Visit note: carton packer, food hall

The customer packs filled cartons by hand and wants an enclosed robotic case packing cell. It must erect flat cardboard cases, tape their bottoms, fill them and send them out open to an existing top sealer. We expect to sell 30 cells a year. Aim for a works cost of 90,000 euros.

**Product**
- Cartons are 235 x 78 x 160 mm, up to 2.4 kg, and arrive at 30 a minute.
- Four cartons go side by side into a case 330 x 250 x 200 mm, of 3 mm board.
- Their other cases run from 300 to 360 long, 210 to 250 wide and 200 to 230 high. Sizes change about once a week.
- Blanks are loaded by hand, with at least 10 minutes between loadings.

**Site**
- With everything that sticks out, the cell may take 4.0 m along the line, 2.6 m across it and 2.6 m in height.
- It is craned in as one piece. The crane lifts 2,000 kg.
- The upstream belt's top is 845 mm above the floor. Cartons that aren't picked must run out at the far end.
- The takeaway track can be set from 500 to 650 mm.
- Supply is three-phase 400 V, with 5 kW available, and air at 6 bar.
- The hall is dry, with cardboard dust. They run two shifts.

**Safety**
- Nobody may reach moving machinery while it runs. At the conveyor openings they ask for 850 mm from the opening to anything that moves, the belts excepted.
- Opening a door must stop the cell.

## Design

**Eight seconds a case**

Thirty cartons a minute, four to a case, is one case every 8 s. I allow 2.5 s to change cases at the loading station, which leaves 1.4 s for each pick and return.

The takeaway height is mine to choose, and I set the case belt at 560 mm. An upright flap then ends at 560 + 200 + 125 = 885. A carton carried with its top at 1,069 has its underside at 909 and clears the flap by 24. The path is 66 up, 488 across and 339 down, or 893 mm. Covering that in 0.7 s takes 4 × 0.893 / 0.7² = 7.3 m/s². I size the robot for 20 m/s².

**Where things stand**

The product belt runs straight through the cell, so unpicked cartons leave at the far end. The case line lies behind it. A blank magazine on the infeed end would be simplest to feed, but it reaches about 820 mm out, and with the case belt's drive end at 3,557 the cell would be 4.4 m long. On the cell's rear side it costs depth instead, and the total is 2,404 mm.

An arm standing on the floor between the belts needs a base there, and the two conveyors are only 33 mm apart. Spreading them by 220 mm brings the depth to 2,624, past the 2,600 allowed, and lengthens every move. A gantry could keep this pace, but it carries motors and cables on a moving bridge above open cases. I choose a delta robot hung from the roof, whose motors all stay still.

Its axis lies 108 mm behind the product belt's middle, not midway between the lanes. Within a work circle of 400 radius the robot reaches ±385 mm along the belt; midway it would be ±315. The controller ends the pick window 300 mm downstream, to keep cartons away from the outfeed's mouth, so the window is 385 + 300 = 685 mm long; midway it would be 615. The price is reach: the farthest carton in the case lies √(117² + 380²) = 398 mm out.

**The robot and what holds it**

The upper arms are 350 mm long and the rods 770. Platform, telescope, tool, half the rods and a carton come to about 6.4 kg by estimate. At 20 m/s² plus gravity that is 191 N. If one arm took it all squarely, it would need 191 × 0.35 = 67 Nm. A 750 W servo of 2.4 Nm through a 20:1 reducer gives about 45 Nm continuously and 135 at peak. The reducer is rated for 120, so the drive's current limit must respect that.

Turning a carton by 90° in 0.3 s needs about 0.9 Nm, and axis 4 has 10. Its motor stays on the base and turns the tool through a telescopic shaft with two universal joints. At the farthest carton the shaft is 1,040 mm long, and it opens to 1,078. Vacuum enters the wrist spindle between two shaft seals, so no hose twists. Two 95 N cups hold 190 N. A carton asks 72 N when lifted, but 2.4 × (9.81 + 20 / 0.5) = 120 N when pushed sideways at a friction of 0.5, so the grip is to be tested on their cartons.

Arms, base and platform are milled from aluminium. The rods are bought carbon tube, with acetal cups that springs draw over hardened balls. They run dry and unhook by hand, which suits two-shift use over food cartons.

Two 90 x 90 x 4 beams, 440 apart, carry the robot plate. The sideways push of 128 N makes a couple of about 350 N per beam, which bends each 0.05 mm over 1,350 mm. At the cups that is about 0.3 mm. The case is 324 long inside for 312 of cartons, so each has 3 mm to spare.

**From blank to taped case**

Two cups on a 600 mm air slide draw a blank past a fixed bent rail, which turns it open. Air-driven plates fold the short flaps, a tongue holds them, and a second slide pushes the case on to where the long flaps close.

One long pusher stroke to the loading station would be 1,551 mm. Out and back at 0.5 m/s takes 6.2 s, and with drawing and folding the cycle is 8.0 s before any valve delay. So the pusher moves only 600, and two side belts carry the case over a bought tape head. That brings the erector to about 4.2 s. The pusher's 32 bore gives 480 N. Each side belt pulls 5 / 0.033 = 150 N; the drag of taping is to be tested. At the loading station a gate and a clamp hold the case, and two blades spread its long flaps.

**Belts**

Both conveyors share the beam section, rollers and drives. A full product belt holds 14 cartons, 34 kg, which drag about 115 N on the slider bed at a friction of 0.35. The 16 Nm gearmotor pulls 16 / 0.0395 = 405 N. Crowned rollers keep the belts central, and screws at the tail tension them. A dead plate at 845 takes the cartons over from the upstream belt. It starts 9 mm inside the end panel, a gap that a 235 mm carton bridges.

**Thirty a year at 90,000 euros**

This volume pays for no moulds or dies. The frame is sawn tube, welded, with thicker walls where screws are tapped into it. Panels, doors and brackets are laser-cut and folded, and windows are routed polycarbonate. The motor pods have a double-curved nose, so they are printed in nylon. Servos, reducers, slides, tape head and nearly all controls are bought. The cost aim also decides the size changes: slots, hand screws and a few change parts replace motorised settings, which is reasonable once a week.

**Cables, assembly and service**

The control cabinet sits in the upper infeed end, behind a gasketed door that needs a tool, with a filtered fan against dust. The robot's motor and encoder leads run under the roof. Leads from the cabinet to the rear boxes cross in a duct on top of it, which makes the highest point 2,322 mm. The cell takes its air from ahead of the lubricator, so no oil reaches the cups.

The frame is welded and painted first. The product conveyor slides in complete and is bolted down, then come the erector, the case conveyor, the magazine and the control boxes. The robot head is built on the bench and lifted under its plate; telescope, wrist and rods follow. Panels and doors go on last. The tape roll comes off toward a rear service door.

**Check against the brief**

- Pace: to be tested. At 20 m/s² a move takes √(4 × 0.893 / 20) = 0.42 s, so out and back take 0.85 s and leave 0.5 s of each pick for gripping and placing. From the window's upstream end it is up to √(488² + 502²) = 700 across, which takes 0.47 s and leaves 0.4.
- Carton of 2.4 kg: met by the torque estimate, 67 Nm against the reducer's 120. The grip and the placing accuracy are to be tested.
- Case sizes: met for cartons up to 160 high, but the clamp pad, the magazine's pane and ledge strips, and the picker's stroke stop must be changed. The gate's finger shifts 15 mm each way in slots, which centres every case under the robot. With the gate in one place the robot would reach only √(400² − 380²) = 125 mm upstream, which covers four wider cartons that fill a case up to about 335 long. At 360 the outer carton's middle lies 354 × 3/8 = 133 mm off and the reach is √(133² + 380²) = 403 mm. There the steepest upper arm stands at 83° of its 85, the telescope is 1,042 mm long of the 1,068 that the controller allows, and its joints bend 23° of 42. So over the case the controller lets the robot go 404 out. The flaps of a 230 high case end at 915, so its cartons must ride with their tops at 1,085 to clear by 10, and an upper arm then rises to 39° of its 40. The buyer must say how tall the other cartons are; taller ones need arms that rise further.
- Blanks: not shown, as the sum has nothing to spare. About 101 fit, and the cell stops when the stack's end passes the light curtain, with 155 / 6 = 26 left. The other 75 last 75 × 8 / 60 = 10 minutes. A magazine 67 mm shallower would hold about 90, of which 64 would last only 8.5. That is for blanks pressed flat to 6 mm; a real stack must be measured first, and a looser one needs a longer magazine.
- Size: met with the doors shut, at 3,625 x 2,404 x 2,322 mm, and still met if a looser stack and a light curtain moved outward take no more than the 196 mm left. Open doors swing out about 475 mm from the cell's front, 900 from its rear and 680 from the infeed end, where the control cabinet's door needs 1,320. At the front and the infeed end that passes the 4.0 x 2.6 m, so the buyer must say whether the floor there is free.
- Crane: met by estimate, 1,410 kg ± 15%, so 1,622 at most of the 2,000. Four M20 eyes take 860 kg each at 45°; counting only two gives 1,720 kg. That is just 6% more, so the first cell must be weighed before it is craned.
- Belt heights and the way out for unpicked cartons: met, with 845 at the dead plate and 560 for cases.
- Supply: met. The motors and the 24 V supply are rated at 3.9 kW together, which leaves 1.1 kW for losses, and the air parts work at 6 bar.
- Dust and two shifts: gasket, filter and sealed bearings serve this; the life of the dry ball cups is to be tested.
- 850 mm at the openings: met in distance at the infeed, not shown at the outfeed, and neither is cleared yet. At the infeed a guard covers the lane until 900 mm inside. It starts 7.5 mm behind the end panel's sheet, as a slit of 22 would let fingers through, and polycarbonate covers close the notches round its guide brackets. At the outfeed the hardware alone would miss. The tunnel mouth is 870 mm from the work circle, but a held carton sticks out 118, which leaves about 750. So the controller ends the pick window 300 mm past the robot's axis, and 1,270 − 300 − 118 = 852 mm are left. A carton gripped 3 mm off its middle already breaks that, so the window must end earlier by the grip's error, once measured. Openings this large need their own risk assessment, and mouths that it doesn't clear need light curtains that let only cartons or cases pass. The frame stands 175 mm off the ground, high enough for an arm, so the erector's bed plate and a 3 mm sheet beyond it close the whole floor.
- Doors: met for stopping the cell, missed for reaching in. All eight hinged doors with handles have safety switches, and the cabinet door is screwed shut. A light curtain watches the magazine's mouth. Whether everything stops before a hand gets there is to be tested. The robot doesn't: it needs up to 0.47 / 2 = 0.235 s, a hand at 1.6 m/s then comes 376 mm, and the elbows pass 300 mm behind the front doors. So all eight need locks that hold until everything stands still. Their seats in the frame, the tongues on the doors, a release from inside and the safe output that frees them have to be worked out. A curtain that fails the test must move outward, and the magazine must then grow by as much more.
- Cost: not costed. The parts list must be priced against the 90,000 euros before release. Stock tube, folded sheet, bought drives and hand settings serve it.

The tightest point is the reach: over a 230 high case the highest upper arm has 1° left, and at the farthest carton of a 360 case the steepest has 2°.

The model that follows has no door locks yet, and no light curtains at the conveyor mouths. The locks, the openings' risk assessment and the costing hold up its release.

design.py (build123d, millimetres) builds the pieces and their assembly, and ends with product, the parts list, where each made piece names the folder of its shop programs. Its other words: bodies: what moves as one, the first standing still; joins: how the copies of a body hold; joints: a tree, each at 0 in the pose drawn; stops: copies that meet at the end of a range; loops: pins that close a linkage; couples: gears, screws, belts and cables; springs: their two ends; cables: drawn only; order: each copy with the way it comes from, and how far; show: about six seconds of the product at work; bends: pressed aside as the other moves; yearly: how many are made in a year; spec: the ratings, loads, sizes and flows of such a product; drives: what moves each axis; tools: tool points with their payload. Part 1 of 7:

FILE: design.py
"""Enclosed case packing cell: guarded frame, delta robot, two conveyors, case erector and controls."""

import math
from collections import defaultdict
from contextlib import contextmanager, nullcontext

from build123d import *


YEARLY = 30
X, Y, Z = Vector(1, 0, 0), Vector(0, 1, 0), Vector(0, 0, 1)
UP, DOWN = (Align.CENTER, Align.CENTER, Align.MIN), (Align.CENTER, Align.CENTER, Align.MAX)
BOTH = (-1, 1)

PITCH = {3: 0.5, 4: 0.7, 5: 0.8, 6: 1, 8: 1.25, 10: 1.5, 12: 1.75, 16: 2, 20: 2.5, 24: 3, 13.16: 1.337, 16.66: 1.337}
TAP_DRILL = {3: 2.5, 4: 3.3, 5: 4.2, 6: 5, 8: 6.8, 10: 8.5, 12: 10.2, 16: 14, 20: 17.5, 24: 21, 13.16: 11.8}
CLEAR = {3: 3.4, 4: 4.5, 5: 5.5, 6: 6.6, 8: 9, 10: 11, 12: 13.5, 16: 17.5}
G14, G38 = 13.16, 16.66  # pipe threads G1/4 and G3/8
LEAD_IN, PRESS_FIT = 0.5, 0.02
EDGE_BREAK = 0.3  # small laser-cut pieces are tumbled, large ones brushed, and sawn ends deburred; the break is drawn on the large sheets that a hand meets

STEEL, SHEET, STAINLESS = "mild steel S235", "steel DC01", "stainless steel 304"
ALUMINIUM, ACETAL, BRONZE = "aluminium 6061-T6", "acetal (POM)", "phosphor bronze"
WHITE, DARK, BLACK = "#ececec paint", "#3c3c3c paint", "black plastic"


# ---------------------------------------------------------------- features

def at(point, z=Z, x=None):
    """The place at a point whose own Z, and X if given, lie that way."""
    z = Vector(z)
    return Location(Plane(Vector(point), x_dir=x or (Y if abs(z.normalized().X) > 0.99 else X - z * (z.X / z.length ** 2)), z_dir=z))


def facing(way, points):
    return [at(p, way) for p in points]


def grid(xs, ys, z=0):
    return [(x, y, z) for x in xs for y in ys]


def around(diameter, count, z=0, start=0):
    turns = [math.radians(start + 360 * k / count) for k in range(count)]
    return [(diameter / 2 * math.cos(a), diameter / 2 * math.sin(a), z) for a in turns]


def spaced(first, last, count):
    return [first + (last - first) * k / (count - 1) for k in range(count)]


def block(xs, ys, zs, mode=Mode.ADD):
    with Locations((sum(xs) / 2, sum(ys) / 2, sum(zs) / 2)):
        Box(abs(xs[1] - xs[0]), abs(ys[1] - ys[0]), abs(zs[1] - zs[0]), mode=mode)


def boss(spots, diameter, height):
    with Locations(*spots):
        Cylinder(diameter / 2, height, align=UP)


def drill(spots, diameter, depth, lead_in=0):
    """Holes that go in at each spot, against its Z."""
    with Locations(*spots):
        Cylinder(diameter / 2, depth, align=DOWN, mode=Mode.SUBTRACT)
        if lead_in:
            Cone(diameter / 2, diameter / 2 + lead_in, lead_in, align=DOWN, mode=Mode.SUBTRACT)


def tap(spots, size, depth):
    """Blind threads, drilled three pitches deeper."""
    drill(spots, size, depth)
    drill(spots, TAP_DRILL[size], depth + 3 * PITCH[size])


def turned(outline, mode=Mode.ADD):
    """Revolves an outline of (radius, z) about Z."""
    with BuildSketch(Plane.XZ, mode=Mode.PRIVATE) as section:
        Polygon(*outline, align=None)
    revolve(section.sketch, Axis.Z, mode=mode)


def prism(outline, amount, plane=Plane.XY, radius=0, mode=Mode.ADD, both=False):
    """Extrudes an outline along its plane's normal, with all corners rounded."""
    with BuildSketch(plane, mode=Mode.PRIVATE) as section:
        Polygon(*outline, align=None)
        if radius:
            fillet(section.vertices(), radius)
    extrude(section.sketch, amount, dir=plane.z_dir, both=both, mode=mode)


def slab(width, height, radius, z0, z1, centre=(0, 0), mode=Mode.ADD):
    """A rounded rectangle from z0 to z1."""
    with BuildSketch(Plane.XY.offset(z0), mode=Mode.PRIVATE) as section:
        with Locations(centre):
            RectangleRounded(width, height, radius)
    extrude(section.sketch, z1 - z0, dir=Z, mode=mode)


def fold(line, thickness, amount, plane, both=False):
    """Folded sheet. The line is one face of its section, and the metal lies to the left of it; inside radius one thickness."""
    points = [Vector(*p) for p in line]
    ways = [(b - a).normalized() for a, b in zip(points, points[1:])]
    lefts = [Z.cross(w) for w in ways]
    mitres = [lefts[0], *((a + b) / (1 + a.dot(b)) for a, b in zip(lefts, lefts[1:])), lefts[-1]]
    others = [p + m * thickness for p, m in zip(points, mitres)]
    with BuildSketch(plane, mode=Mode.PRIVATE) as section:
        Polygon(*[(p.X, p.Y) for p in points + others[::-1]], align=None)
        for k in range(1, len(points) - 1):
            inner, outer = (others[k], points[k]) if ways[k - 1].cross(ways[k]).Z > 0 else (points[k], others[k])
            fillet(section.vertices().sort_by_distance(inner)[0], thickness)
            fillet(section.vertices().sort_by_distance(outer)[0], 2 * thickness)
    extrude(section.sketch, amount, dir=plane.z_dir, both=both)


def break_edges(sheet, thickness, size, where=lambda face: True):
    """Breaks both edges of a sheet's cut faces, but for its screw holes. A size of 0 leaves the sheet as cut."""
    if size:
        cut = [face for face in sheet.faces() if where(face) and any(math.isclose(edge.length, thickness) for edge in face.edges())]
        rims = [edge for edge in sheet.edges() if any(edge in face.edges() for face in cut) and not math.isclose(edge.length, thickness)]
        chamfer([edge for edge in rims if not edge.is_closed or edge.radius > 10], size)


def break_openings(panel, size):
    """Breaks the edges of a tray's windows."""
    if size:
        chamfer([edge for face in panel.faces() for wire in face.inner_wires() for edge in wire.edges() if not edge.is_closed], size)


def tray(width, height, depth, thickness, short=0, lip=0, edge_break=0):
    """A panel with its face on z = 0 and four edges folded up. The flanges may stop short of the corners, and those at top and bottom may have a return lip."""
    def channel(span, back):
        line = [(-span / 2, depth), (-span / 2, 0), (span / 2, 0), (span / 2, depth)]
        return [(back - span / 2, depth), *line, (span / 2 - back, depth)] if back else line

    with BuildPart() as face:
        Box(width - 4 * thickness, height - 4 * thickness, thickness, align=UP)
        break_edges(face, thickness, edge_break)
    add(face.part)
    for line, length, plane in ((channel(width, 0), height, Plane.XZ), (channel(height, lip), width, Plane.YZ)):
        with BuildPart() as flanges:
            fold(line, thickness, length / 2 - 2 * thickness - short, plane, both=True)
            break_edges(flanges, thickness, edge_break)
        add(flanges.part)


def ring(bore, outside, height):
    with BuildPart() as part:
        Cylinder(outside / 2, height, align=UP)
        drill([(0, 0, height)], bore, height)
    return part.part


def slots(centres, travel, width, z0, z1, rotation=0):
    """Slots along X, or turned from it, cut from z0 to z1."""
    with BuildSketch(Plane.XY.offset(z0), mode=Mode.PRIVATE) as section:
        with Locations(*centres):
            SlotCenterToCenter(travel, width, rotation=rotation)
    extrude(section.sketch, z1 - z0, dir=Z, mode=Mode.SUBTRACT)


def box_tube(section, length):
    """Rectangular tube (width, height, wall) along Z."""
    width, height, wall = section
    slab(width, height, wall + 1, 0, length)
    slab(width - 2 * wall, height - 2 * wall, 1, 0, length, mode=Mode.SUBTRACT)


# ---------------------------------------------------------------- parts list and order of assembly

pieces, places = {}, defaultdict(list)
bodies = defaultdict(list, frame=[])
joins, joints, loops, couples, drives, springs, stops, squeezes, cables, order = ([] for _ in range(10))
bench = [order]
hole_series = defaultdict(dict)


def made(name, material, finish, **more):
    pieces[name] = {"folder": name.lower().replace(" ", "_"), "material": material, "finish": finish, **more}


def bought(name, sold_as, finish, grams, material="steel", **more):
    pieces[name] = {"bought": sold_as, "finish": finish, "grams": grams, "material": material, **more}


def threads(spots, size, depth, male=False, pitch=None):
    spots = [s if isinstance(s, Location) else Pos(s) for s in spots]
    return [{"male": male, "d": size, "pitch": pitch or PITCH[size], "from": list(s.position), "to": list((s * Pos(0, 0, -depth)).position)} for s in spots]


def way_of(place, way=Z):
    """A direction of a place, as it lies in the cell."""
    return (place * Pos(way)).position - place.position


def point_of(place, *point):
    return list((place * Pos(*point)).position)


def copy(name, place, body="frame"):
    places[name].append(place)
    label = f"{name}-{len(places[name])}"
    bodies[body].append(label)
    return label


def place_of(label):
    name, _, number = label.rpartition("-")
    return places[name][int(number) - 1]


def mark(label, place, diameter, depth):
    """A hole that the assembly asks of a piece: it goes in at a place in the cell."""
    own = place_of(label).inverse() * place
    key = tuple(round(v, 2) + 0 for v in (*own.position, *way_of(own)))
    hole_series[label.rpartition("-")[0]].setdefault((diameter, depth), {})[key] = own


def fixing_holes(name):
    """Cuts a piece's hole series, so that screws, clearance holes and threads line up."""
    for (diameter, depth), spots in hole_series[name].items():
        drill(spots.values(), diameter, depth)


def step(labels, come, travel):
    """The travel is a distance, or a distance and the further moves that lead out of the cell."""
    if isinstance(travel, tuple):
        way_in = {"path": [[round(v, 4) for v in move] for move in (come * travel[0], *travel[1:])]}
    else:
        way_in = {"from": [round(v, 6) for v in come], "travel": travel} if come else {}
    bench[-1].append({"put": labels, **way_in})


def put(name, place, come=None, travel=100, body="frame", **joined):
    """Fits one copy, which comes from that way; joined names its joins, such as weld=[the other copies]."""
    label = copy(name, place, body)
    step([label], come, travel)
    for kind, others in joined.items():
        joins.extend([label, other, kind] for other in ([others] if isinstance(others, str) else others))
    return label


def put_unit(parts, place, come=None, travel=100):
    """Fits the parts of one bought unit together; each is (name, body), or (name, body, its place in the unit)."""
    labels = [copy(name, place * own[0] if own else place, body) for name, body, *own in parts]
    step(labels, come, travel)
    return labels


@contextmanager
def group(name, come, travel):
    """What is built aside, and then fitted as one."""
    bench.append([])
    yield
    steps = bench.pop()
    bench[-1].append({"group": name, "steps": steps})
    step(["@" + name], come, travel)


def joint(name, kind, on, place, span=None, **more):
    """A joint along a place's Z; the body that it moves has its name."""
    joints.append({"name": name, "type": kind, "on": on, "moves": name, "at": list(place.position), "axis": list(way_of(place)), **({"range": span} if span else {}), **more})


def cable(diameter, finish, *stations):
    """Each station is (body, point, direction), or (point, direction) on the frame."""
    through = [(s if len(s) == 3 else ("frame", *s)) for s in stations]
    cables.append({"d": diameter, "finish": finish, "through": [[body, list(point), list(Vector(way).normalized())] for body, point, way in through]})


# ---------------------------------------------------------------- standard parts

CAP_HEAD = {3: (5.5, 2.5), 4: (7, 3), 5: (8.5, 4), 6: (10, 5), 8: (13, 6), 10: (16, 8), 12: (18, 10), 16: (24, 14)}  # ISO 4762: head, key
BUTTON_HEAD = {3: (5.7, 1.65, 2), 4: (7.6, 2.2, 2.5), 5: (9.5, 2.75, 3), 6: (10.5, 3.3, 4), 8: (14, 4.4, 5), 10: (17.5, 5.5, 6)}  # ISO 7380: head, height, key
SCREW_STANDARD = {"Cap": "ISO4762", "Button": "ISO7380", "Set": "ISO4026"}
BEARINGS = {"6004": (20, 27, 42, 12), "6001": (12, 17.1, 28, 8)}  # bore, inner ring, outside, width


def make_screw(kind, size, length):
    r, tip = size / 2, min(0.6, 0.12 * size)
    shank = [(0, -length), (r - tip, -length), (r, tip - length), (r, 0)]
    if kind == "Cap":
        (head, key), top = CAP_HEAD[size], size
        crown = [(head / 2, 0), (head / 2, 0.9 * top), (0.45 * head, top)]
    elif kind == "Button":
        head, top, key = BUTTON_HEAD[size]
        crown = [(head / 2, 0), (head / 2, 0.15 * top), (0.42 * head, 0.55 * top), (0.62 * key, top)]
    else:
        key, top, crown = size / 2, 0, []
    with BuildPart() as screw:
        turned(shank + crown + [(0, top)])
        with BuildSketch(Plane.XY.offset(top)):
            RegularPolygon(key / 2, 6, major_radius=False)
        extrude(amount=-0.55 * (top or size), mode=Mode.SUBTRACT)
    return screw.part


FLANGE_SCREW = (5, 12, 11.8, 1)  # ISO 7380-2: size, length, flange and its thickness
GUARD_HOLE = 7  # leaves a pane room to grow with heat
bought("Guard screw", "button head screw with flange ISO 7380-2 M5 x 12", "stainless steel", 3, "stainless steel", threads=threads([(0, 0, 0)], *FLANGE_SCREW[:2], male=True))


def make_guard_screw():
    size, length, flange, rim = FLANGE_SCREW
    button = make_screw("Button", size, length)
    with BuildPart() as screw:
        add(button)
        Cylinder(flange / 2, rim, align=UP)
    return screw.part


def screws(kind, size, length, spots, on=Pos(), body="frame", through=(), into=None, travel=None):
    """Drives screws at spots, which are given in the coordinates of the place on.
    The copies in through get clearance holes; into, a copy or a function that finds it, gets the threads.
    All screws of the robot, the drives and the moving bodies are set in threadlocker."""
    name = f"{kind} screw"
    if kind in SCREW_STANDARD:
        name += f" M{size}x{length}"
        pieces[name] = {"bought": f"{SCREW_STANDARD[kind]} M{size}x{length}", "finish": "stainless steel"}
    batches = defaultdict(list)
    for spot in spots:
        place = on * (spot if isinstance(spot, Location) else Pos(spot))
        batches[tuple(round(v, 5) for v in way_of(place))].append(copy(name, place, body))
        for label in through:
            mark(label, place, GUARD_HOLE if kind == "Guard" else CLEAR[size], length)
        if into:
            mark(into(place * Pos(0, 0, 0.5 - length)) if callable(into) else into, place, size, length + 2)
    for way, labels in batches.items():
        step(labels, Vector(way), travel or length + 2)
    return [label for labels in batches.values() for label in labels]


def make_pin(diameter, length):
    with BuildPart() as pin:
        Cylinder(diameter / 2, length, align=UP)
        chamfer(pin.edges().filter_by(GeomType.CIRCLE), diameter / 10)
    return pin.part


def pin(diameter, length, place, body="frame", travel=None, **joined):
    name = f"Dowel {diameter}x{length}"
    pieces[name] = {"bought": f"ISO2338 {diameter}x{length}"}
    return put(name, place, way_of(place), travel or length + 5, body, **joined)


def make_bearing_ring(number, outer):
    bore, shoulder, outside, width = BEARINGS[number]
    with BuildPart() as part:
        if outer:
            turned([(outside / 2 - 1.8, 0), (outside / 2, 0), (outside / 2, width), (outside / 2 - 1.8, width), (outside / 2 - 1.8, width - 0.3),
                    (shoulder / 2 + 0.05, width - 0.3), (shoulder / 2 + 0.05, 0.3), (outside / 2 - 1.8, 0.3)])
        else:
            turned([(bore / 2, 0), (shoulder / 2, 0), (shoulder / 2, width), (bore / 2, width)])
    return part.part


def bearing(number, place, come, inner, outer, travel=40):
    """Fits a sealed ball bearing whose rings belong to those bodies."""
    for race in ("inner", "outer"):
        pieces[f"Bearing {number} {race} ring"] = {"bought": f"BEARING {number}"}
    return put_unit([(f"Bearing {number} inner ring", inner), (f"Bearing {number} outer ring", outer)], place, come, travel)


CUP_D, CUP_H, CUP_HEX, CUP_THREAD = 60, 42, 6, 9
SUCTION_CUP = "packaging vacuum gripper cup 60, black silicone bellows, G1/4 male, 95 N"
bought("Suction cup fitting", SUCTION_CUP, "nickel", 22, "brass", threads=threads([(0, 0, CUP_THREAD)], G14, CUP_THREAD, male=True))
bought("Suction cup", SUCTION_CUP, "black rubber", 20, "silicone rubber", flexible=True)


def make_suction_cup_fitting():
    with BuildPart() as fitting:
        with BuildSketch():
            RegularPolygon(17 / 2, 6, major_radius=False)
        extrude(amount=-CUP_HEX)
        Cylinder(G14 / 2, CUP_THREAD, align=UP)
        turned([(0, -CUP_HEX), (6, -CUP_HEX), (6, -15), (8, -15), (8, -17), (0, -17)])
        drill([(0, 0, CUP_THREAD)], 6, 30)
    return fitting.part


def make_suction_cup():
    lip = -CUP_HEX - CUP_H
    with BuildPart() as cup:
        turned([(6, -CUP_HEX), (12, -CUP_HEX), (12, -15), (27.5, -25), (18, -35), (CUP_D / 2, lip), (CUP_D / 2 - 2, lip), (15, -35), (24, -25), (10, -17), (8.2, -15), (6, -15)])
    return cup.part


FITTING_H, FITTING_THREAD = 19, 8
bought("Air fitting", "straight hose connector G1/4 for 8 mm tube, push-in, vacuum to 10 bar", "nickel", 19, "brass", threads=threads([(0, 0, 0)], G14, FITTING_THREAD, male=True))


def make_air_fitting():
    with BuildPart() as fitting:
        with BuildSketch():
            RegularPolygon(17 / 2, 6, major_radius=False)
        extrude(amount=5)
        Cylinder(7, FITTING_H, align=UP)
        Cylinder(G14 / 2, FITTING_THREAD, align=DOWN)
        drill([(0, 0, FITTING_H)], 8.2, FITTING_H - 2)
        drill([(0, 0, FITTING_H)], 6, 30)
    return fitting.part


def suction_cup(place, thickness, body):
    """A cup under a tapped port, and the hose fitting on the port's other side."""
    put_unit([("Suction cup fitting", body), ("Suction cup", body)], place, -way_of(place), 15)
    put("Air fitting", place * Pos(0, 0, thickness), way_of(place), 15, body)


# ---------------------------------------------------------------- welded frame

LENGTH, WIDTH, HEIGHT = 3150, 1530, 2200
POST, RAIL = 90, 45
HEAVY, LIGHT, FLAT_RAIL, SMALL = (POST, POST, 4), (RAIL, RAIL, 4), (POST, RAIL, 3), (40, 40, 3)  # tube sections
POST_TUBE, FLOOR_TUBE, HINGE_TUBE, GUARD_TUBE, SMALL_THICK = (POST, POST, 5), (POST, POST, 6), (RAIL, RAIL, 5), (POST, RAIL, 5), (40, 40, 5)  # walls as thick as the screws in them
BAY, LEG_END, SILL, WAIST, INFEED_RAIL, HIGH_RAIL = 945, 120, 175, 825, 1250, 1480
FLOOR, HEADER = SILL + POST, HEIGHT - POST
BAYS = (POST, POST + BAY + RAIL, 2 * POST + 2 * BAY + RAIL)
FRONT, REAR, INFEED, OUTFEED = POST / 2, WIDTH - POST / 2, POST / 2, LENGTH - POST / 2
FRONT_MIDDLE, REAR_MIDDLE = BAYS[2] - POST / 2, 1125
ROBOT_X, ROBOT_Y = FRONT_MIDDLE, 645
ROBOT_BEAMS, ROOF_BEAMS = ([ROBOT_X + side * half for side in BOTH] for half in (220, 585))
ROBOT_PLATE_T, ROBOT_PLATE_W, ROBOT_PCD, ROBOT_HEADING = 20, 400, 320, 87
ROBOT_PLATE_Z = HEADER - ROBOT_PLATE_T
CONTROL_DEPTH = 420
BED_T, BED_X, BED_Y, BED_RAILS = 6, (POST, FRONT_MIDDLE - POST / 2 - 2), (POST + 2, WIDTH - POST), (400, 1000, 1450, 1840)
FLOOR_SHEET_T = 3  # closes the floor of the outfeed bay, as the bed plate does the others
FOOT_PLATE_T, FOOT_D, FOOT_T, FOOT_STUD, FOOT_L = 25, 190, 25, 24, 160
FOOT_LOCK = 30  # a set screw in each foot plate locks the stud
MAGAZINE_X, SUPPORT_Z, SUPPORT_BOLT_X, SUPPORT_BOLT_DROPS = (65, 1145), (145, 513), -43, (50, 200, 330)
NUT_STRIP = (30, 15)  # in each post that carries the magazine
CAP_T, TAB_T, TAB_W, TAB_L, TAB_HOLE = 3, 8, 32, 70, 18
GUSSET_T, GUSSET_RUN, GUSSET_DROP = 8, 245, 180
PAD_W, PAD_T, PAD_BOSS_D, PAD_BOSS_H, PAD_Y = 90, 12, 40, 48, (355, 1175)
# The bosses and two flush sockets over the cabinet pass through both walls of their beams, and are tapped for eye bolts DIN 580.
# The centre of mass lies midway between the sockets and the far pair of bosses, and these four take the slings
EYE_BOLT, EYE_THREAD = 20, 36
SERVICE_X, LIFT_BRACKET_Z = (REAR_MIDDLE + POST / 2, FRONT_MIDDLE), 750  # the door to the tape head and the top plate's handwheel

members = {}


def member_at(place):
    """The frame tube in which a place lies."""
    for name, ((width, height, _), length) in members.items():
        for number, own in enumerate(places[name], 1):
            x, y, z = (own.inverse() * place).position
            if abs(x) <= width / 2 and abs(y) <= height / 2 and 0 <= z <= length:
                return f"{name}-{number}"


def member(name, section, start, end, come, finish=WHITE, **more):
    """A tube from one point to another, MIG welded to the tubes that its ends meet."""
    run = Vector(end) - Vector(start)
    place = at(start, run)
    corners = [place * Pos(x * (section[0] / 2 - 8), y * (section[1] / 2 - 8), z) for x in BOTH for y in BOTH for z in (-1, run.length + 1)]
    met = sorted({member_at(corner) for corner in corners} - {None})
    made(name, STEEL, finish)
    members[name] = (section, round(run.length, 2))
    return put(name, place, come, 120, weld=met + more.get("weld", []))


def frame_tube(name):
    with BuildPart() as tube:
        box_tube(*members[name])
        fixing_holes(name)
    return tube.part


def along_x(name, section, xs, y, top, come):
    z = top - section[1] / 2
    return member(name, section, (xs[0], y, z), (xs[1], y, z), come)


def across(name, section, x, top, come, turned_round=False):
    ends = [(x, y, top - section[1] / 2) for y in (POST, WIDTH - POST)]
    return member(name, section, *ends[::-1 if turned_round else 1], come)


def upright(name, section, x, y, zs, come, **more):
    return member(name, section, (x, y, zs[0]), (x, y, zs[1]), come, **more)


def make_infeed_front_post():
    return frame_tube("Infeed front post")


def make_infeed_rear_post():
    return frame_tube("Infeed rear post")


def make_outfeed_front_post():
    return frame_tube("Outfeed front post")


def make_outfeed_rear_post():
    return frame_tube("Outfeed rear post")


def make_front_middle_post():
    return frame_tube("Front middle post")


def make_rear_middle_post():
    return frame_tube("Rear middle post")


def make_front_top_rail():
    return frame_tube("Front top rail")


def make_rear_top_rail():
    return frame_tube("Rear top rail")


def make_end_top_rail():
    return frame_tube("End top rail")


def make_roof_beam():
    return frame_tube("Roof beam")


def make_robot_beam():
    return frame_tube("Robot beam")


def make_cabinet_beam():
    return frame_tube("Cabinet beam")


def make_infeed_sill():
    return frame_tube("Infeed sill")


def make_floor_beam():
    return frame_tube("Floor beam")


def make_front_sill():
    return frame_tube("Front sill")


def make_short_sill():
    return frame_tube("Short sill")


def make_magazine_sill():
    return frame_tube("Magazine sill")


def make_rear_sill():
    return frame_tube("Rear sill")


def make_door_upright():
    return frame_tube("Door upright")


def make_service_upright():
    return frame_tube("Service upright")


def make_waist_rail():
    return frame_tube("Waist rail")


def make_infeed_rail():
    return frame_tube("Infeed rail")


def make_outfeed_rail():
    return frame_tube("Outfeed rail")


def make_rear_rail():
    return frame_tube("Rear rail")


def make_magazine_lintel():
    return frame_tube("Magazine lintel")


def make_rear_upright():
    return frame_tube("Rear upright")


def make_bed_rail():
    return frame_tube("Bed rail")


for name in ("Foot plate", "Post cap", "Robot plate", "Bed plate", "Gusset", "Lifting boss", "Lifting socket", "Lifting pad", "Panel tab", "Nut strip", "Lift bracket", "Floor sheet"):
    made(name, STEEL, WHITE)
pieces["Foot plate"]["finish"] = "#9a9a9a paint"
LEVELLING_FOOT = f"machine foot M{FOOT_STUD} x {FOOT_L}, disc {FOOT_D}, 2500 kg"
bought("Foot stud", LEVELLING_FOOT, "zinc steel", 560, threads=threads([(0, 0, FOOT_L)], FOOT_STUD, FOOT_L - 40, male=True))
bought("Foot disc", LEVELLING_FOOT, "#2a2a2a paint", 3400)


def make_foot_plate():
    with BuildPart() as plate:
        slab(POST, POST, 4, -FOOT_PLATE_T, 0)
        drill([(0, 0, 0)], FOOT_STUD, FOOT_PLATE_T)
        drill([at((0, POST / 2, -FOOT_PLATE_T / 2), Y)], 8, POST / 2)
    return plate.part


def make_foot_stud():
    r = FOOT_STUD / 2
    with BuildPart() as stud:
        turned([(0, FOOT_T - 12), (r, FOOT_T - 12), (r, FOOT_L - 2), (r - 2, FOOT_L), (0, FOOT_L)])
    return stud.part


def make_foot_disc():
    r = FOOT_D / 2
    with BuildPart() as disc:
        turned([(0, 0), (r - 2, 0), (r, 2), (r, FOOT_T - 2), (r - 2, FOOT_T), (22, FOOT_T), (15, FOOT_T + 10), (0, FOOT_T + 10)])
        drill([(0, 0, FOOT_T + 10)], FOOT_STUD, 22)
    return disc.part


def make_post_cap():
    with BuildPart() as cap:
        slab(POST, POST, POST_TUBE[2] + 1, 0, CAP_T)
    return cap.part


def make_robot_plate():
    with BuildPart() as plate:
        slab(ROBOT_BEAMS[1] - ROBOT_BEAMS[0] + POST - 20, ROBOT_PLATE_W, 15, 0, ROBOT_PLATE_T)
        drill([(0, 0, ROBOT_PLATE_T)], 140, ROBOT_PLATE_T)
        drill(around(ROBOT_PCD, 3, ROBOT_PLATE_T, ROBOT_HEADING + 60), CLEAR[16], ROBOT_PLATE_T)
    return plate.part


def make_bed_plate():
    with BuildPart() as bed:
        block((0, BED_X[1] - BED_X[0]), (0, BED_Y[1] - BED_Y[0]), (-BED_T, 0))
        fixing_holes("Bed plate")
    return bed.part


def make_floor_sheet():
    with BuildPart() as sheet:
        block((0, BAY), (0, WIDTH - POST - RAIL), (-FLOOR_SHEET_T, 0))
    return sheet.part


def make_gusset():
    with BuildPart() as gusset:
        prism([(0, 15), (15, 0), (GUSSET_RUN, 0), (GUSSET_RUN, 8), (8, GUSSET_DROP), (0, GUSSET_DROP)], GUSSET_T)
    return gusset.part


def eye_seat(length):
    with BuildPart() as part:
        Cylinder(PAD_BOSS_D / 2, length, align=UP)
        tap([(0, 0, length)], EYE_BOLT, EYE_THREAD)
    return part.part


def make_lifting_boss():
    return eye_seat(POST + PAD_BOSS_H + PAD_T)


def make_lifting_socket():
    return eye_seat(POST)


def make_lifting_pad():
    with BuildPart() as pad:
        slab(PAD_W, PAD_W, 6, 0, PAD_T)
        drill([(0, 0, PAD_T)], PAD_BOSS_D, PAD_T)
    return pad.part


def make_nut_strip():
    with BuildPart() as strip:
        block((-NUT_STRIP[0] / 2, NUT_STRIP[0] / 2), (0, SUPPORT_Z[1] - LEG_END - 5), (-NUT_STRIP[1], 0))
        drill(grid((0,), SUPPORT_BOLT_DROPS), 10, NUT_STRIP[1])
    return strip.part


def make_panel_tab():
    with BuildPart() as tab:
        block((-TAB_HOLE, TAB_W - TAB_HOLE), (-12, TAB_L - 12), (-TAB_T / 2, TAB_T / 2))
        drill([(0, 0, TAB_T / 2)], 5, TAB_T)
    return tab.part


FULL, BETWEEN = (LEG_END, HEIGHT), (POST, LENGTH - POST)
posts = [upright("Infeed front post", POST_TUBE, INFEED, FRONT, FULL, None)]
along_x("Front top rail", HEAVY, BETWEEN, FRONT, HEIGHT, -Y)
posts.append(upright("Outfeed front post", POST_TUBE, OUTFEED, FRONT, FULL, X, weld=["Front top rail-1"]))
middle_posts = [upright("Front middle post", POST_TUBE, FRONT_MIDDLE, FRONT, (LEG_END, HEADER), -Y)]
along_x("Front sill", HEAVY, (POST, BAYS[1] + BAY), FRONT, FLOOR, -Y)
along_x("Short sill", LIGHT, (BAYS[2], BAYS[2] + BAY), RAIL / 2, SILL + RAIL, -Y)
upright("Door upright", HINGE_TUBE, BAYS[1] - RAIL / 2, RAIL / 2, (FLOOR, HEADER), -Y)
for left in BAYS:
    along_x("Waist rail", LIGHT, (left, left + BAY), RAIL / 2, WAIST, -Y)
across("Infeed sill", HEAVY, INFEED, FLOOR, -X)
posts.append(upright("Infeed rear post", POST_TUBE, INFEED, REAR, FULL, Y, weld=["Infeed sill-1"]))
along_x("Rear top rail", HEAVY, BETWEEN, REAR, HEIGHT, Y)
posts.append(upright("Outfeed rear post", POST_TUBE, OUTFEED, REAR, FULL, X, weld=["Rear top rail-1"]))
middle_posts.append(upright("Rear middle post", POST_TUBE, REAR_MIDDLE, REAR, (LEG_END, HEADER), Y))
MAGAZINE_GAP, REAR_SPAN = (POST, REAR_MIDDLE - POST / 2), (REAR_MIDDLE + POST / 2, LENGTH - POST)
along_x("Magazine sill", POST_TUBE, MAGAZINE_GAP, REAR, FLOOR, Y)
along_x("Magazine lintel", GUARD_TUBE, MAGAZINE_GAP, REAR, HIGH_RAIL, Y)
along_x("Rear sill", HEAVY, REAR_SPAN, REAR, FLOOR, Y)
for top in (WAIST, HIGH_RAIL):
    along_x("Rear rail", GUARD_TUBE, REAR_SPAN, REAR, top, Y)
upright("Service upright", HINGE_TUBE, SERVICE_X[1] + RAIL / 2, WIDTH - RAIL / 2, (FLOOR, WAIST - RAIL), Y)
end_top_rail = across("End top rail", HEAVY, INFEED, HEIGHT, Z)
across("End top rail", HEAVY, OUTFEED, HEIGHT, Z, turned_round=True)
infeed_rail = across("Infeed rail", LIGHT, RAIL / 2, INFEED_RAIL, -X)
across("Outfeed rail", LIGHT, LENGTH - RAIL / 2, HIGH_RAIL, X)
floor_beams = [across("Floor beam", FLOOR_TUBE, x, FLOOR, Z) for x in (FRONT_MIDDLE, OUTFEED)]
bed_rails = [across("Bed rail", FLAT_RAIL, x, FLOOR - BED_T, Z) for x in BED_RAILS]
bed = put("Bed plate", Pos(BED_X[0], BED_Y[0], FLOOR), Z, weld=bed_rails)
put("Floor sheet", Pos(BAYS[2], RAIL, SILL + RAIL - 10), Z, weld=[*floor_beams, "Short sill-1", "Rear sill-1"])
robot_beams = [across("Robot beam", HEAVY, x, HEIGHT, Z) for x in ROBOT_BEAMS]
put("Robot plate", Pos(ROBOT_X, ROBOT_Y, ROBOT_PLATE_Z), -Z, weld=robot_beams)
cabinet_beam = across("Cabinet beam", HEAVY, CONTROL_DEPTH - POST / 2, HEIGHT, Z)
LIFTING_SOCKETS = grid((CONTROL_DEPTH - POST / 2,), PAD_Y, HEIGHT)
for spot in LIFTING_SOCKETS:
    mark(cabinet_beam, Pos(spot), PAD_BOSS_D, POST)
    put("Lifting socket", Pos(spot) * Pos(0, 0, -POST), Z, weld=cabinet_beam)
roof_beams = [across("Roof beam", HEAVY, x, HEIGHT, Z) for x in ROOF_BEAMS]
for x, beam in zip(ROOF_BEAMS, roof_beams):
    stay = upright("Rear upright", LIGHT, x, WIDTH - POST + RAIL / 2, (HIGH_RAIL, HEADER), Y)
    put("Gusset", at((x - GUSSET_T / 2, WIDTH - POST, HEADER), X, -Y), -Z, weld=[beam, stay])
    for y in PAD_Y:
        mark(beam, Pos(x, y, HEIGHT), PAD_BOSS_D, POST)
        stem = put("Lifting boss", Pos(x, y, HEADER), Z, weld=beam)
        put("Lifting pad", Pos(x, y, HEIGHT + PAD_BOSS_H), Z, weld=stem)
lift_bracket = put("Lift bracket", at((REAR_MIDDLE, WIDTH - POST, LIFT_BRACKET_Z), -Y, X), -Y, 40, weld=middle_posts[1])
for post in posts:
    put("Post cap", place_of(post) * Pos(0, 0, HEIGHT - LEG_END), Z, weld=post)
magazine_posts = [posts[2], middle_posts[1]]
for x, post in zip(MAGAZINE_X, magazine_posts):
    put("Nut strip", at((x + SUPPORT_BOLT_X, WIDTH - POST_TUBE[2], SUPPORT_Z[1]), Y, X), -Z, 420, weld=post)
for post in posts + middle_posts:
    put("Foot plate", place_of(post), -Z, 50, weld=post)

# Flush panels: each name with the place of its opening's middle (Z inward), and the opening's width and height
SKIN, PANEL_DEPTH, PANEL_SHORT, GAP, END_SPLIT = 1.5, 20, 75, 3, 762
REAR_BAYS = (REAR_SPAN[0], REAR_SPAN[0] + BAY)


def opening(corner, other, inward):
    span = Vector(other) - Vector(corner)
    return at((Vector(corner) + Vector(other)) / 2, inward, Z.cross(inward)), abs(span.X + span.Y), span.Z


OPENINGS = [
    *(("Lower panel", *opening((left, 0, FLOOR), (left + BAY, 0, WAIST - RAIL), Y)) for left in BAYS[:2]),
    ("Tall lower panel", *opening((BAYS[2], 0, SILL + RAIL), (BAYS[2] + BAY, 0, WAIST - RAIL), Y)),
    ("Infeed panel", *opening((0, POST, FLOOR), (0, END_SPLIT + GAP / 2, INFEED_RAIL - RAIL), X)),
    ("Magazine panel", *opening((MAGAZINE_GAP[0], WIDTH, HIGH_RAIL), (MAGAZINE_GAP[1], WIDTH, HEADER), -Y)),
    *(("Rear panel", *opening((left, WIDTH, HIGH_RAIL), (left + BAY, WIDTH, HEADER), -Y)) for left in REAR_BAYS),
    ("Lower panel", *opening((REAR_BAYS[1], WIDTH, FLOOR), (REAR_SPAN[1], WIDTH, WAIST - RAIL), -Y)),
    ("Outfeed upper panel", *opening((LENGTH, POST, HIGH_RAIL), (LENGTH, WIDTH - POST, HEADER), -X)),
    ("Outfeed lower panel", *opening((LENGTH, POST, FLOOR), (LENGTH, WIDTH - POST, 470), -X)),
]


def panel_corners(width, height):
    return [(sx * (width / 2 - TAB_HOLE), sy * (height / 2 - TAB_HOLE), sx, sy) for sx in BOTH for sy in BOTH]


def tab_place(place, x, y, off_wall, along_wall):
    return place * at((x, y, SKIN + TAB_T / 2), off_wall.cross(along_wall), off_wall)


for _, place, width, height in OPENINGS:
    for x, y, sx, sy in panel_corners(width, height):
        for ways in ((X * -sx, Y * -sy), (Y * -sy, X * -sx)):
            if holder := member_at(place * Pos(Vector(x, y, 12) - ways[0] * (TAB_HOLE + 1))):
                put("Panel tab", tab_place(place, x, y, *ways), -way_of(place), 30, weld=holder)
                break


# ---------------------------------------------------------------- control cabinet, welded into the infeed end; the end panel is its door

CONTROL_PANEL_DEPTH, RECESS, RECESS_DEPTH = 30, ((1025, 1300), (1314, 1575)), 15
GASKET_W, GASKET_T, GASKET_SQUEEZE, RIM_W, RIM_T = 15, 15, 4, 25, 2
RIM_X = CONTROL_PANEL_DEPTH + GASKET_T - GASKET_SQUEEZE
CABINET_X, CABINET_Y, CABINET_Z = (RIM_X + RIM_T, CONTROL_DEPTH), (POST + SKIN, WIDTH - POST - SKIN), (INFEED_RAIL, HEADER)
CABINET_W, CABINET_LIP, STRIP_H = CABINET_Y[1] - CABINET_Y[0], 20, 80
CABINET_FLOOR_X = (CABINET_X[0], CABINET_X[1] - 2 * SKIN)  # its lip stands under the flat of the lid's flange
CABINET_MOUTH = opening((0, POST, INFEED_RAIL), (0, WIDTH - POST, HEADER), X)
CONTROL_PANEL_AT, CONTROL_PANEL_W, CONTROL_PANEL_H = CABINET_MOUTH[0], CABINET_MOUTH[1] - 2 * GAP, CABINET_MOUTH[2] - 2 * GAP
PIVOT, PIVOT_D, PIVOT_BLOCK, CABINET_SWING = (10, POST + GAP + 12), 8, (22, 24, 12), 120  # the door turns on a hidden rod
PIVOT_L = HEIGHT - INFEED_RAIL + 10
DOOR_BOLTS, DOOR_BOLT_L = [at((18, WIDTH, z), Y) for z in (1400, 1960)], 100  # two screws through the rear post bolt it, so that it takes a tool to open
CABINET_LID = opening((CABINET_X[1], CABINET_Y[0], CABINET_Z[0] + CABINET_LIP), (CABINET_X[1], CABINET_Y[1], HEADER - STRIP_H), -X)
CHASSIS_X, CHASSIS_W, CHASSIS_H, CHASSIS_T, CHASSIS_BARS = 360, 1270, 720, 6, (-340, 340)
CHASSIS = at((CHASSIS_X, WIDTH / 2, 1650), -X, -Y)
ENTRY_CUT, ENTRY_PITCH, FAN_CUT = (140, 30), 22, (125, 125)
FLOOR_ENTRIES = [at((110, y, CABINET_Z[0]), -Z, Y) for y in (195, 700)]
STRIP_ENTRIES = [at((CABINET_X[1], y, HEADER - STRIP_H / 2), X, Y) for y in (215, 700, 870)]
FAN_AT, GRILLE_AT = at((200, 1150, CABINET_Z[0]), -Z, Y), at((CABINET_X[1], 450, 1880), X, Y)

for name in ("Control panel", "Recess pan", "Cabinet rim", "Cabinet side", "Cabinet floor", "Cabinet strip", "Cabinet lid"):
    made(name, SHEET, WHITE)
for name in ("Chassis bar", "Pivot block"):
    made(name, STEEL, WHITE)
bought("Cabinet gasket", f"self-adhesive closed-cell foam strip {GASKET_W} x {GASKET_T}", "black rubber", 130, "foam", flexible=True)
bought("Pivot washer", f"thrust washer {PIVOT_D} x 14 x {GAP}", "bronze", 3, "bronze")
bought("Pivot pin", f"headed hinge rod {PIVOT_D} x {PIVOT_L}", "stainless steel", 385, "stainless steel")
bought("Earth stud", "weld stud M6 x 16 with ring lug, serrated washer and nut", "brass", 9)
EARTH_LUG = (0, 20, 3)
EARTH_AT = {"frame": Pos(200, 930, CABINET_Z[0] + SKIN), "door": at((SKIN, 330, 1320), X, Z), "isolator": at((SKIN, 150, 420), X, Y)}
windows = defaultdict(list)


def window(label, place, size):
    """A rectangular cut-out that a fitting asks of a sheet, whose outer face lies at the place."""
    windows[label.rpartition("-")[0]].append((place_of(label).inverse() * place, size))


def cut_windows(name):
    for place, size in windows[name]:
        with Locations(place):
            Box(*size, 2 * SKIN + 1, mode=Mode.SUBTRACT)
    fixing_holes(name)


def cut_out(place, ys, zs, radius):
    """Cuts a window, given in the cell's y and z, in an end panel that lies at a place."""
    centre = (place.inverse() * Pos(0, sum(ys) / 2, sum(zs) / 2)).position
    slab(ys[1] - ys[0], zs[1] - zs[0], radius, -1, SKIN + 1, (centre.X, centre.Y), Mode.SUBTRACT)


def make_control_panel(edge_break=EDGE_BREAK):
    with BuildPart() as panel:
        tray(CONTROL_PANEL_W, CONTROL_PANEL_H, CONTROL_PANEL_DEPTH, SKIN)
        cut_out(CONTROL_PANEL_AT, *RECESS, 2)
        break_openings(panel, edge_break)
        fixing_holes("Control panel")
    return panel.part


def make_pivot_block():
    with BuildPart() as pivot:
        block((-6.5, PIVOT_BLOCK[0] - 6.5), (-8.5, PIVOT_BLOCK[1] - 8.5), (-PIVOT_BLOCK[2] / 2, PIVOT_BLOCK[2] / 2))
        drill([(0, 0, PIVOT_BLOCK[2] / 2)], PIVOT_D + 0.2, PIVOT_BLOCK[2])
    return pivot.part


def make_pivot_washer():
    return ring(PIVOT_D + 0.2, 14, GAP)


def make_pivot_pin():
    with BuildPart() as part:
        turned([(0, -PIVOT_L), (PIVOT_D / 2 - 1, -PIVOT_L), (PIVOT_D / 2 - 0.02, 2 - PIVOT_L), (PIVOT_D / 2 - 0.02, 0), (7, 0), (7, 2), (6, 3), (0, 3)])
    return part.part


def border(width, thickness):
    """A frame that lines the cabinet's mouth."""
    _, across, high = CABINET_MOUTH
    with BuildPart() as part:
        Box(across, high, thickness, align=UP)
        slab(across - 2 * width, high - 2 * width, 5, 0, thickness, mode=Mode.SUBTRACT)
    return part.part


def make_cabinet_rim():
    return border(RIM_W, RIM_T)


def make_cabinet_gasket():
    return border(GASKET_W, GASKET_T)


def make_recess_pan():
    with BuildPart() as pan:
        tray(*(high - low + 2 * SKIN for low, high in RECESS), RECESS_DEPTH, SKIN)
    return pan.part


def make_cabinet_side():
    with BuildPart() as side:
        block(CABINET_X, CABINET_Z, (0, SKIN))
    return side.part


def make_cabinet_floor():
    with BuildPart() as floor:
        tray(CABINET_FLOOR_X[1] - CABINET_FLOOR_X[0], CABINET_W, CABINET_LIP, SKIN)
        cut_windows("Cabinet floor")
    return floor.part


def make_cabinet_strip():
    with BuildPart() as strip:
        tray(CABINET_W, STRIP_H, CABINET_LIP, SKIN)
        cut_windows("Cabinet strip")
    return strip.part


def make_chassis_bar():
    with BuildPart() as bar:
        Box(CABINET_W, 50, TAB_T, align=DOWN)
        fixing_holes("Chassis bar")
    return bar.part


def make_earth_stud():
    with BuildPart() as stud:
        with BuildSketch(Plane.XY.offset(4)):
            RegularPolygon(10 / 2, 6, major_radius=False)
        extrude(amount=5)
        Cylinder(6, 4, align=UP)
        Cylinder(3, 16, align=UP)
        block((-2.5, 2.5), (0, EARTH_LUG[1]), (1, 4))
    return stud.part


def lid(name, width, height):
    with BuildPart() as part:
        tray(width - GAP, height - GAP, PANEL_DEPTH, SKIN, PANEL_SHORT)
        cut_windows(name)
    return part.part


def make_cabinet_lid():
    """The cabinet's back, welded shut toward the cell."""
    with BuildPart() as part:
        tray(*CABINET_LID[1:], CABINET_LIP, SKIN)
        cut_windows("Cabinet lid")
    return part.part


def weld_tabs(name, place, width, height, holders):
    """Four tapped tabs behind the corners of an opening, on its left and right walls."""
    for x, y, sx, sy in panel_corners(width, height):
        put(name, tab_place(place, x, y, X * -sx, Y * -sy), -way_of(place), 30, weld=holders[sx > 0])


def close_lid(name, place, width, height, way_in):
    label = put(name, place, -way_of(place), way_in)
    screws("Button", 5, 10, facing(-Z, [(x, y, 0) for x, y, *_ in panel_corners(width, height)]), place, through=[label], travel=way_in)


cabinet_sides = [put("Cabinet side", at((0, y, 0), -Y, X), X, 400, weld=[post, cabinet_beam]) for y, post in zip((CABINET_Y[0], WIDTH - POST), (posts[0], posts[2]))]
cabinet_floor = put("Cabinet floor", Pos(sum(CABINET_FLOOR_X) / 2, WIDTH / 2, CABINET_Z[0]), X, 400, weld=cabinet_sides)
cabinet_strip = put("Cabinet strip", at((CABINET_X[1], WIDTH / 2, HEADER - STRIP_H / 2), -X, Y), X, 30, weld=cabinet_beam)
chassis_bars = [put("Chassis bar", CHASSIS * Pos(0, y, -CHASSIS_T), -X, 420, weld=cabinet_sides) for y in CHASSIS_BARS]
cabinet_lid = put("Cabinet lid", CABINET_LID[0], X, 40, weld=[*cabinet_sides, cabinet_floor, cabinet_strip])
cabinet_rim = put("Cabinet rim", CONTROL_PANEL_AT * Pos(0, 0, RIM_X), -X, 60, weld=[*cabinet_sides, cabinet_floor, end_top_rail])
put("Earth stud", EARTH_AT["frame"], Z, 20, weld=cabinet_floor)

# The welding ends here, and the frame is painted
for post in posts + middle_posts:
    put_unit([("Foot stud", "frame"), ("Foot disc", "frame")], place_of(post) * Pos(0, 0, -LEG_END), -Z, 70)
screws("Set", 8, FOOT_LOCK, [place_of(post) * at((0, FOOT_STUD / 2 + FOOT_LOCK, -FOOT_PLATE_T / 2), Y) for post in posts + middle_posts], travel=40)


# ---------------------------------------------------------------- delta robot

SHOULDER_Z, SHOULDER_R, UPPER_ARM, FOREARM, WRIST_R, ROD_GAP = 1910, 180, 350, 770, 70, 90
DROOP, ARM_UP, ARM_DOWN = 7, 40, 85
ELBOW_R = SHOULDER_R + UPPER_ARM * math.cos(math.radians(DROOP))
ELBOW_Z = -UPPER_ARM * math.sin(math.radians(DROOP))
WRIST_Z = ELBOW_Z - math.sqrt(FOREARM ** 2 - (ELBOW_R - WRIST_R) ** 2)
ROBOT = Pos(ROBOT_X, ROBOT_Y, SHOULDER_Z) * Rot(0, 0, ROBOT_HEADING)
LEGS = [Rot(0, 0, turn) for turn in (0, 120, 240)]

DECK_Z, DECK_T, DECK_R, DECK_WELL = 85, 25, 218, 5
SPACER_D, SPACER_H = 50, ROBOT_PLATE_Z - SHOULDER_Z - DECK_Z - DECK_T
ARM_T, ARM_HUB, ARM_TIP, ARM_WEB, ARM_FLANGE, ARM_RIB, ARM_POCKETS, ARM_SPIGOT = 36, 72, 40, 3, 4, 4, 9, 4
ARM_NODES = spaced(60, UPPER_ARM - 18, ARM_POCKETS + 2)  # where the slanted ribs meet the flanges; they keep the arm from twisting
ZERO_PIN, ZERO_AT = 6, 55  # a pin through arm and bracket holds the arm level while its encoder is zeroed
HOSE_POSTS, HOSE_OUT, HOSE_CLIPS = ARM_NODES[1:8:6], 66, (115, 615)  # along the upper arm, beside its middle plane, along the rod
BRACKET_W, BRACKET_DROP, BRACKET_T, BRACKET_R = 127, 83, 20, 30
BRACKET_BOLTS, BRACKET_DOWEL, BRACKET_DIAMOND = (-20, 20), 0, -48
POD_WALL, POD_TAB_T, POD_TAB_W, POD_TAB_L = 1.5, 3, 104, 18
POD_SCREWS = [at((side * BRACKET_W / 2, y, -BRACKET_T / 2), X * side) for side in BOTH for y in (-42, 42)]
POD_ROWS = [(0, 133, 166, 30), (300, 122, 150, 40)]  # along, wide, high, corner
POD_NOSE, POD_VENTS, POD_LEADS = 43, (-36, 10), ((-10, 240), (10, 292))
POD_WINDOW = (64, (175, 300))  # in the top, for a hand to push in both plugs

# Size 90 flange reducer: pilot 90 h7, eight M5 on 109; output ISO 9409-1-50-7-M6 with a recess 31.5 H7 and a pin hole 6 H7
RED_PILOT, RED_PCD, RED_FLANGE, RED_OUT, RED_RECESS, RED_OUT_PCD = 90, 109, 118, 63, 31.5, 50
RED_SEAT, RED_FLANGE_T, RED_ADAPTER, RED_L, RATIO = 30, 7, 100, 135, 20
RED_BEARINGS = (14, 52)
RED_PIN, *RED_BOLTS = around(RED_OUT_PCD, 8)
# A spigot or a round dowel places arm, bracket and tool, and a diamond pin, captive in a blind hole, clocks each; the larger pin is DIN 6321 C
DIAMOND_D, DIAMOND_H, DIAMOND_SHANK, SMALL_DIAMOND_D, SMALL_DIAMOND_H, SMALL_DIAMOND_SHANK = 6, 7, 4, 5, 5, 3
DIAMOND_LAND, DIAMOND_SHANK_L, DIAMOND_SEAT, PUNCH_WAY = 1, 6, 8, 5  # a punch reaches the arm's pin from its other side
# 750 W servo: 80 square, pilot 70, four holes on 90, shaft 19
SERVO_W, SERVO_PILOT, SERVO_PCD, SERVO_SHAFT, SERVO_L, BRAKE_L, ENCODER_L = 80, 70, 90, 19, 95, 40, 28

BALL_D, STUD_SEAT, STUD_THREAD, ROD_END_D, ROD_D, ROD_BORE, SHANK_L, SPIGOT_L = 16, 17, 12, 30, 16, 12, 66, 30
SOCKET_D, SOCKET_H, SOCKET_LIP, ANCHOR_Z, ANCHOR_EYE, ROD_FLAT = 19, 9.5, 1, 58, 13, 28
SOCKET_PRESS, SOCKET_GRIP, SOCKET_PLAY = 0.09, 4, 0.02  # a cup is tight only at its thick foot, so that the thin wall round the ball is not closed
EAR_W = ROD_GAP - 2 * STUD_SEAT
ELBOW_PIN_D, STUD_HEX = 18, 17
BALL_SWING = {"tilt": [-95, 95], "lean": [-95, 95], "turn": [-35, 35]}
SPRING_WIRE, SPRING_D, SPRING_COILS, SPRING_FREE = 1.8, 14, 14, 46
SPRING_L = ROD_GAP - 2 * (ANCHOR_EYE + 4)
PLATFORM_T, PLATFORM_NOSE = 24, 11

made("Robot base", ALUMINIUM, WHITE)
made("Robot spacer", ALUMINIUM, "aluminium")
made("Shoulder bracket", ALUMINIUM, WHITE)
made("Motor pod", "PA12", "#dcdcdc plastic")
made("Upper arm", ALUMINIUM, WHITE)
made("Elbow pin", ALUMINIUM, "aluminium", threads=threads([at((0, 0, s * EAR_W / 2), Z * s) for s in BOTH], 8, 15))
made("Ball stud", "case-hardening steel 16MnCr5", "bright steel", threads=threads([(0, 0, -STUD_SEAT - 2.5)], 8, STUD_THREAD - 2.5, male=True))

made("Rod end", ALUMINIUM, "aluminium")
made("Ball cup", ACETAL, "white plastic")
made("Rod spring", STAINLESS, "stainless steel")
bought("Carbon rod", f"carbon fibre tube {ROD_D} x {ROD_BORE} x {FOREARM - 2 * SHANK_L}", BLACK, 90, "carbon fibre")
bought("Diamond pin", f"diamond locating pin DIN 6321 C, hardened, head {DIAMOND_D} g6 x {DIAMOND_H}, shank {DIAMOND_SHANK} x {DIAMOND_SHANK_L}", "bright steel", 2)
bought("Small diamond pin", f"diamond locating pin, hardened, head {SMALL_DIAMOND_D} g6 x {SMALL_DIAMOND_H}, shank {SMALL_DIAMOND_SHANK} x {DIAMOND_SHANK_L}", "bright steel", 1)
bought("Spring anchor", "spring anchor M4 with eye", "stainless steel", 2, threads=threads([(0, 0, 0)], 4, 8, male=True))
bought("Hose post", "spacer post 10 x 72 with an eye for an 8 mm hose, M4", BLACK, 7, "pa6", threads=threads([at((0, 0, 0), -Z)], 4, 10))
bought("Hose clip", f"snap-on clip for a {ROD_D} tube with an eye for an 8 mm hose", BLACK, 4, "pa6")

REDUCER = "planetary reducer size 90, flange output, two stages, 20 to 1, 120 N m, 3 arcmin"
SERVO = "AC servo motor 750 W, 2.4 N m, 3000 rpm, 24 V brake, multi-turn absolute encoder"
bought("Shoulder reducer housing", REDUCER, "blackened steel", 2100, threads=threads(around(SERVO_PCD, 4, RED_L, 45), 6, 14))
bought("Shoulder reducer bearing", REDUCER, "bright steel", 150)
bought("Shoulder reducer seal", REDUCER, "black rubber", 15, "rubber NBR")
bought("Shoulder reducer output", REDUCER, "bright steel", 1350, threads=threads(facing(-Z, RED_BOLTS), 6, 14))
bought("Shoulder reducer input", REDUCER, "bright steel", 330)
bought("Shoulder motor stator", SERVO, BLACK, 1900)
bought("Shoulder motor rotor", SERVO, "bright steel", 750)
bought("Shoulder motor brake", SERVO, "aluminium", 700)
bought("Shoulder motor encoder", SERVO, "#c0281e plastic", 180, "pa6")


def shoulder_place(leg):
    """The reducer's output face: Z runs along the shoulder axis toward the motor, X outward, Y down."""
    return leg * at((SHOULDER_R, ARM_T / 2, 0), Y, X)


def bracket_tops(xs, z):
    return [leg * Pos(SHOULDER_R + x, ARM_T / 2 + RED_SEAT - BRACKET_T / 2, z) for leg in LEGS for x in xs]


def make_robot_base():
    with BuildPart() as base:
        with BuildSketch() as outline:
            RegularPolygon(DECK_R, 6, major_radius=False, rotation=30)
            fillet(outline.vertices(), 40)
        extrude(amount=DECK_T)
        drill([(0, 0, DECK_T)], 90, DECK_WELL)
        drill([(0, 0, DECK_T - DECK_WELL)], TURN_PILOT, DECK_T, LEAD_IN)
        drill(around(TURN_PCD, 4, DECK_T, 45), CLEAR[5], DECK_T)
        drill(around(ROBOT_PCD, 3, DECK_T, 60), 16, DECK_T)
        drill(bracket_tops(BRACKET_BOLTS, DECK_T), CLEAR[10], DECK_T)
        drill(bracket_tops([BRACKET_DOWEL], DECK_T), 7, DECK_T)
        drill([spot * at((0, 0, 0), -Z) for spot in bracket_tops([BRACKET_DIAMOND], 0)], DIAMOND_D, DIAMOND_SEAT)
    return base.part


def make_robot_spacer():
    with BuildPart() as spacer:
        Cylinder(SPACER_D / 2, SPACER_H, align=UP)
        chamfer(spacer.edges().filter_by(GeomType.CIRCLE), 1)
        drill([(0, 0, SPACER_H)], CLEAR[16], SPACER_H)
    return spacer.part


def make_shoulder_bracket():
    with BuildPart() as bracket:
        with BuildSketch() as outline:
            with Locations((0, (BRACKET_DROP - DECK_Z) / 2)):
                Rectangle(BRACKET_W, BRACKET_DROP + DECK_Z)
            fillet(outline.vertices().group_by(Axis.Y)[-1], BRACKET_R)
        extrude(amount=-BRACKET_T)
        drill([(0, 0, 0)], RED_PILOT, BRACKET_T, LEAD_IN)
        drill(around(RED_PCD, 8, 0, 22.5), 5, BRACKET_T)
        drill([(ZERO_AT, 0, 0)], ZERO_PIN, BRACKET_T)
        tap(POD_SCREWS, 4, 9)
        tap(facing(-Y, [(x, -DECK_Z, -BRACKET_T / 2) for x in BRACKET_BOLTS]), 10, 18)
        drill(facing(-Y, [(BRACKET_DOWEL, -DECK_Z, -BRACKET_T / 2)]), 7, 12)
        drill(facing(-Y, [(BRACKET_DIAMOND, -DECK_Z, -BRACKET_T / 2)]), DIAMOND_SHANK, DIAMOND_SEAT)
    return bracket.part


def pod_body(inset):
    """The pod's skin, or its room if inset by the wall: full at the bracket, slimmer and round at the nose."""
    along, wide, high, corner = POD_ROWS[-1]
    nose = [(along + (POD_NOSE - inset) * math.sin(a), (corner - 6 - inset) * (1 - math.cos(a))) for a in map(math.radians, (15, 30, 45, 60, 75, 85))]
    rows = POD_ROWS + [(z, wide - 2 * less, high - 2 * less, corner - less) for z, less in nose]
    outlines = [Pos(0, 0, z) * RectangleRounded(w - 2 * inset, h - 2 * inset, r - inset).wire() for z, w, h, r in rows]
    return Solid.make_loft(outlines[:len(POD_ROWS)]).fuse(Solid.make_loft(outlines[len(POD_ROWS) - 1:]))


def pod_vents(side, depth):
    """Pointed slots in one side."""
    with BuildPart(mode=Mode.PRIVATE) as vents:
        for y in POD_VENTS:
            prism([(y - 5.5, 30), (y + 5.5, 30), (y + 5.5, 190), (y + 1, 230), (y - 1, 230), (y - 5.5, 190)], side * depth, Plane.YZ.offset(side * (BRACKET_W / 2 - 20)))
    return vents.part


def make_motor_pod():
    skin, room, vents = pod_body(0), pod_body(POD_WALL), [pod_vents(side, 30) for side in BOTH]
    width, (near, far) = POD_WINDOW
    with BuildPart() as pod:
        add(skin)
        add(room, mode=Mode.SUBTRACT)
        for side in BOTH:
            block((side * BRACKET_W / 2, side * (BRACKET_W / 2 + POD_TAB_T)), (-POD_TAB_W / 2, POD_TAB_W / 2), (-POD_TAB_L, 0))
            block((side * (BRACKET_W / 2 - 1), side * (BRACKET_W / 2 + POD_TAB_T - 1)), (-POD_TAB_W / 2, POD_TAB_W / 2), (0, POD_TAB_L))
        add(vents, mode=Mode.SUBTRACT)
        drill([spot * Pos(0, 0, POD_TAB_T) for spot in POD_SCREWS], CLEAR[4], POD_TAB_T)
        prism([(-width / 2, near), (width / 2, near), (width / 2, far), (-width / 2, far)], 30, Plane.XZ.offset(BRACKET_DROP - 25), 10, Mode.SUBTRACT)
    return pod.part


def make_shoulder_reducer_housing():
    pilot, seat = RED_PILOT / 2 - 0.01, RED_SEAT + RED_FLANGE_T
    with BuildPart() as housing:
        slab(SERVO_W, SERVO_W, 10, RED_ADAPTER, RED_L)
        turned([(0, 6), (pilot - 1, 6), (pilot, 7), (pilot, RED_SEAT), (RED_FLANGE / 2, RED_SEAT), (RED_FLANGE / 2, seat), (47, seat), (47, RED_ADAPTER), (0, RED_ADAPTER)])
        turned([(0, 0), (40, 0), (40, 26), (36, 26), (36, 52), (40, 52), (40, 92), (8.05, 92), (8.05, 96), (24, 96), (24, RED_L - 4), (SERVO_PILOT / 2, RED_L - 4), (SERVO_PILOT / 2, RED_L), (0, RED_L)], Mode.SUBTRACT)
        drill(around(RED_PCD, 8, seat, 22.5), CLEAR[5], RED_FLANGE_T)
        drill(around(SERVO_PCD, 4, RED_L, 45), 6, 14)
    return housing.part


def make_shoulder_reducer_bearing():
    return ring(RED_OUT + 0.06, 80, 12)


def make_shoulder_reducer_seal():
    with BuildPart() as seal:
        turned([(RED_OUT / 2 + 0.5, 6), (40, 6), (40, 13), (38, 13), (38, 8), (34, 8), (RED_OUT / 2 - 0.2, 12)])
    return seal.part


def make_shoulder_reducer_output():
    with BuildPart() as carrier:
        turned([(0, 6), (RED_RECESS / 2, 6), (RED_RECESS / 2, 0), (RED_OUT / 2, 0), (RED_OUT / 2, 26.1), (34, 26.1), (34, 51.9), (RED_OUT / 2, 51.9), (RED_OUT / 2, 64.1),
                (35, 64.1), (35, 90), (8.5, 90), (8.5, 40), (0, 40)])
        drill(facing(-Z, RED_BOLTS), 6, 14)
        drill(facing(-Z, [RED_PIN]), DIAMOND_D, 8)
    return carrier.part
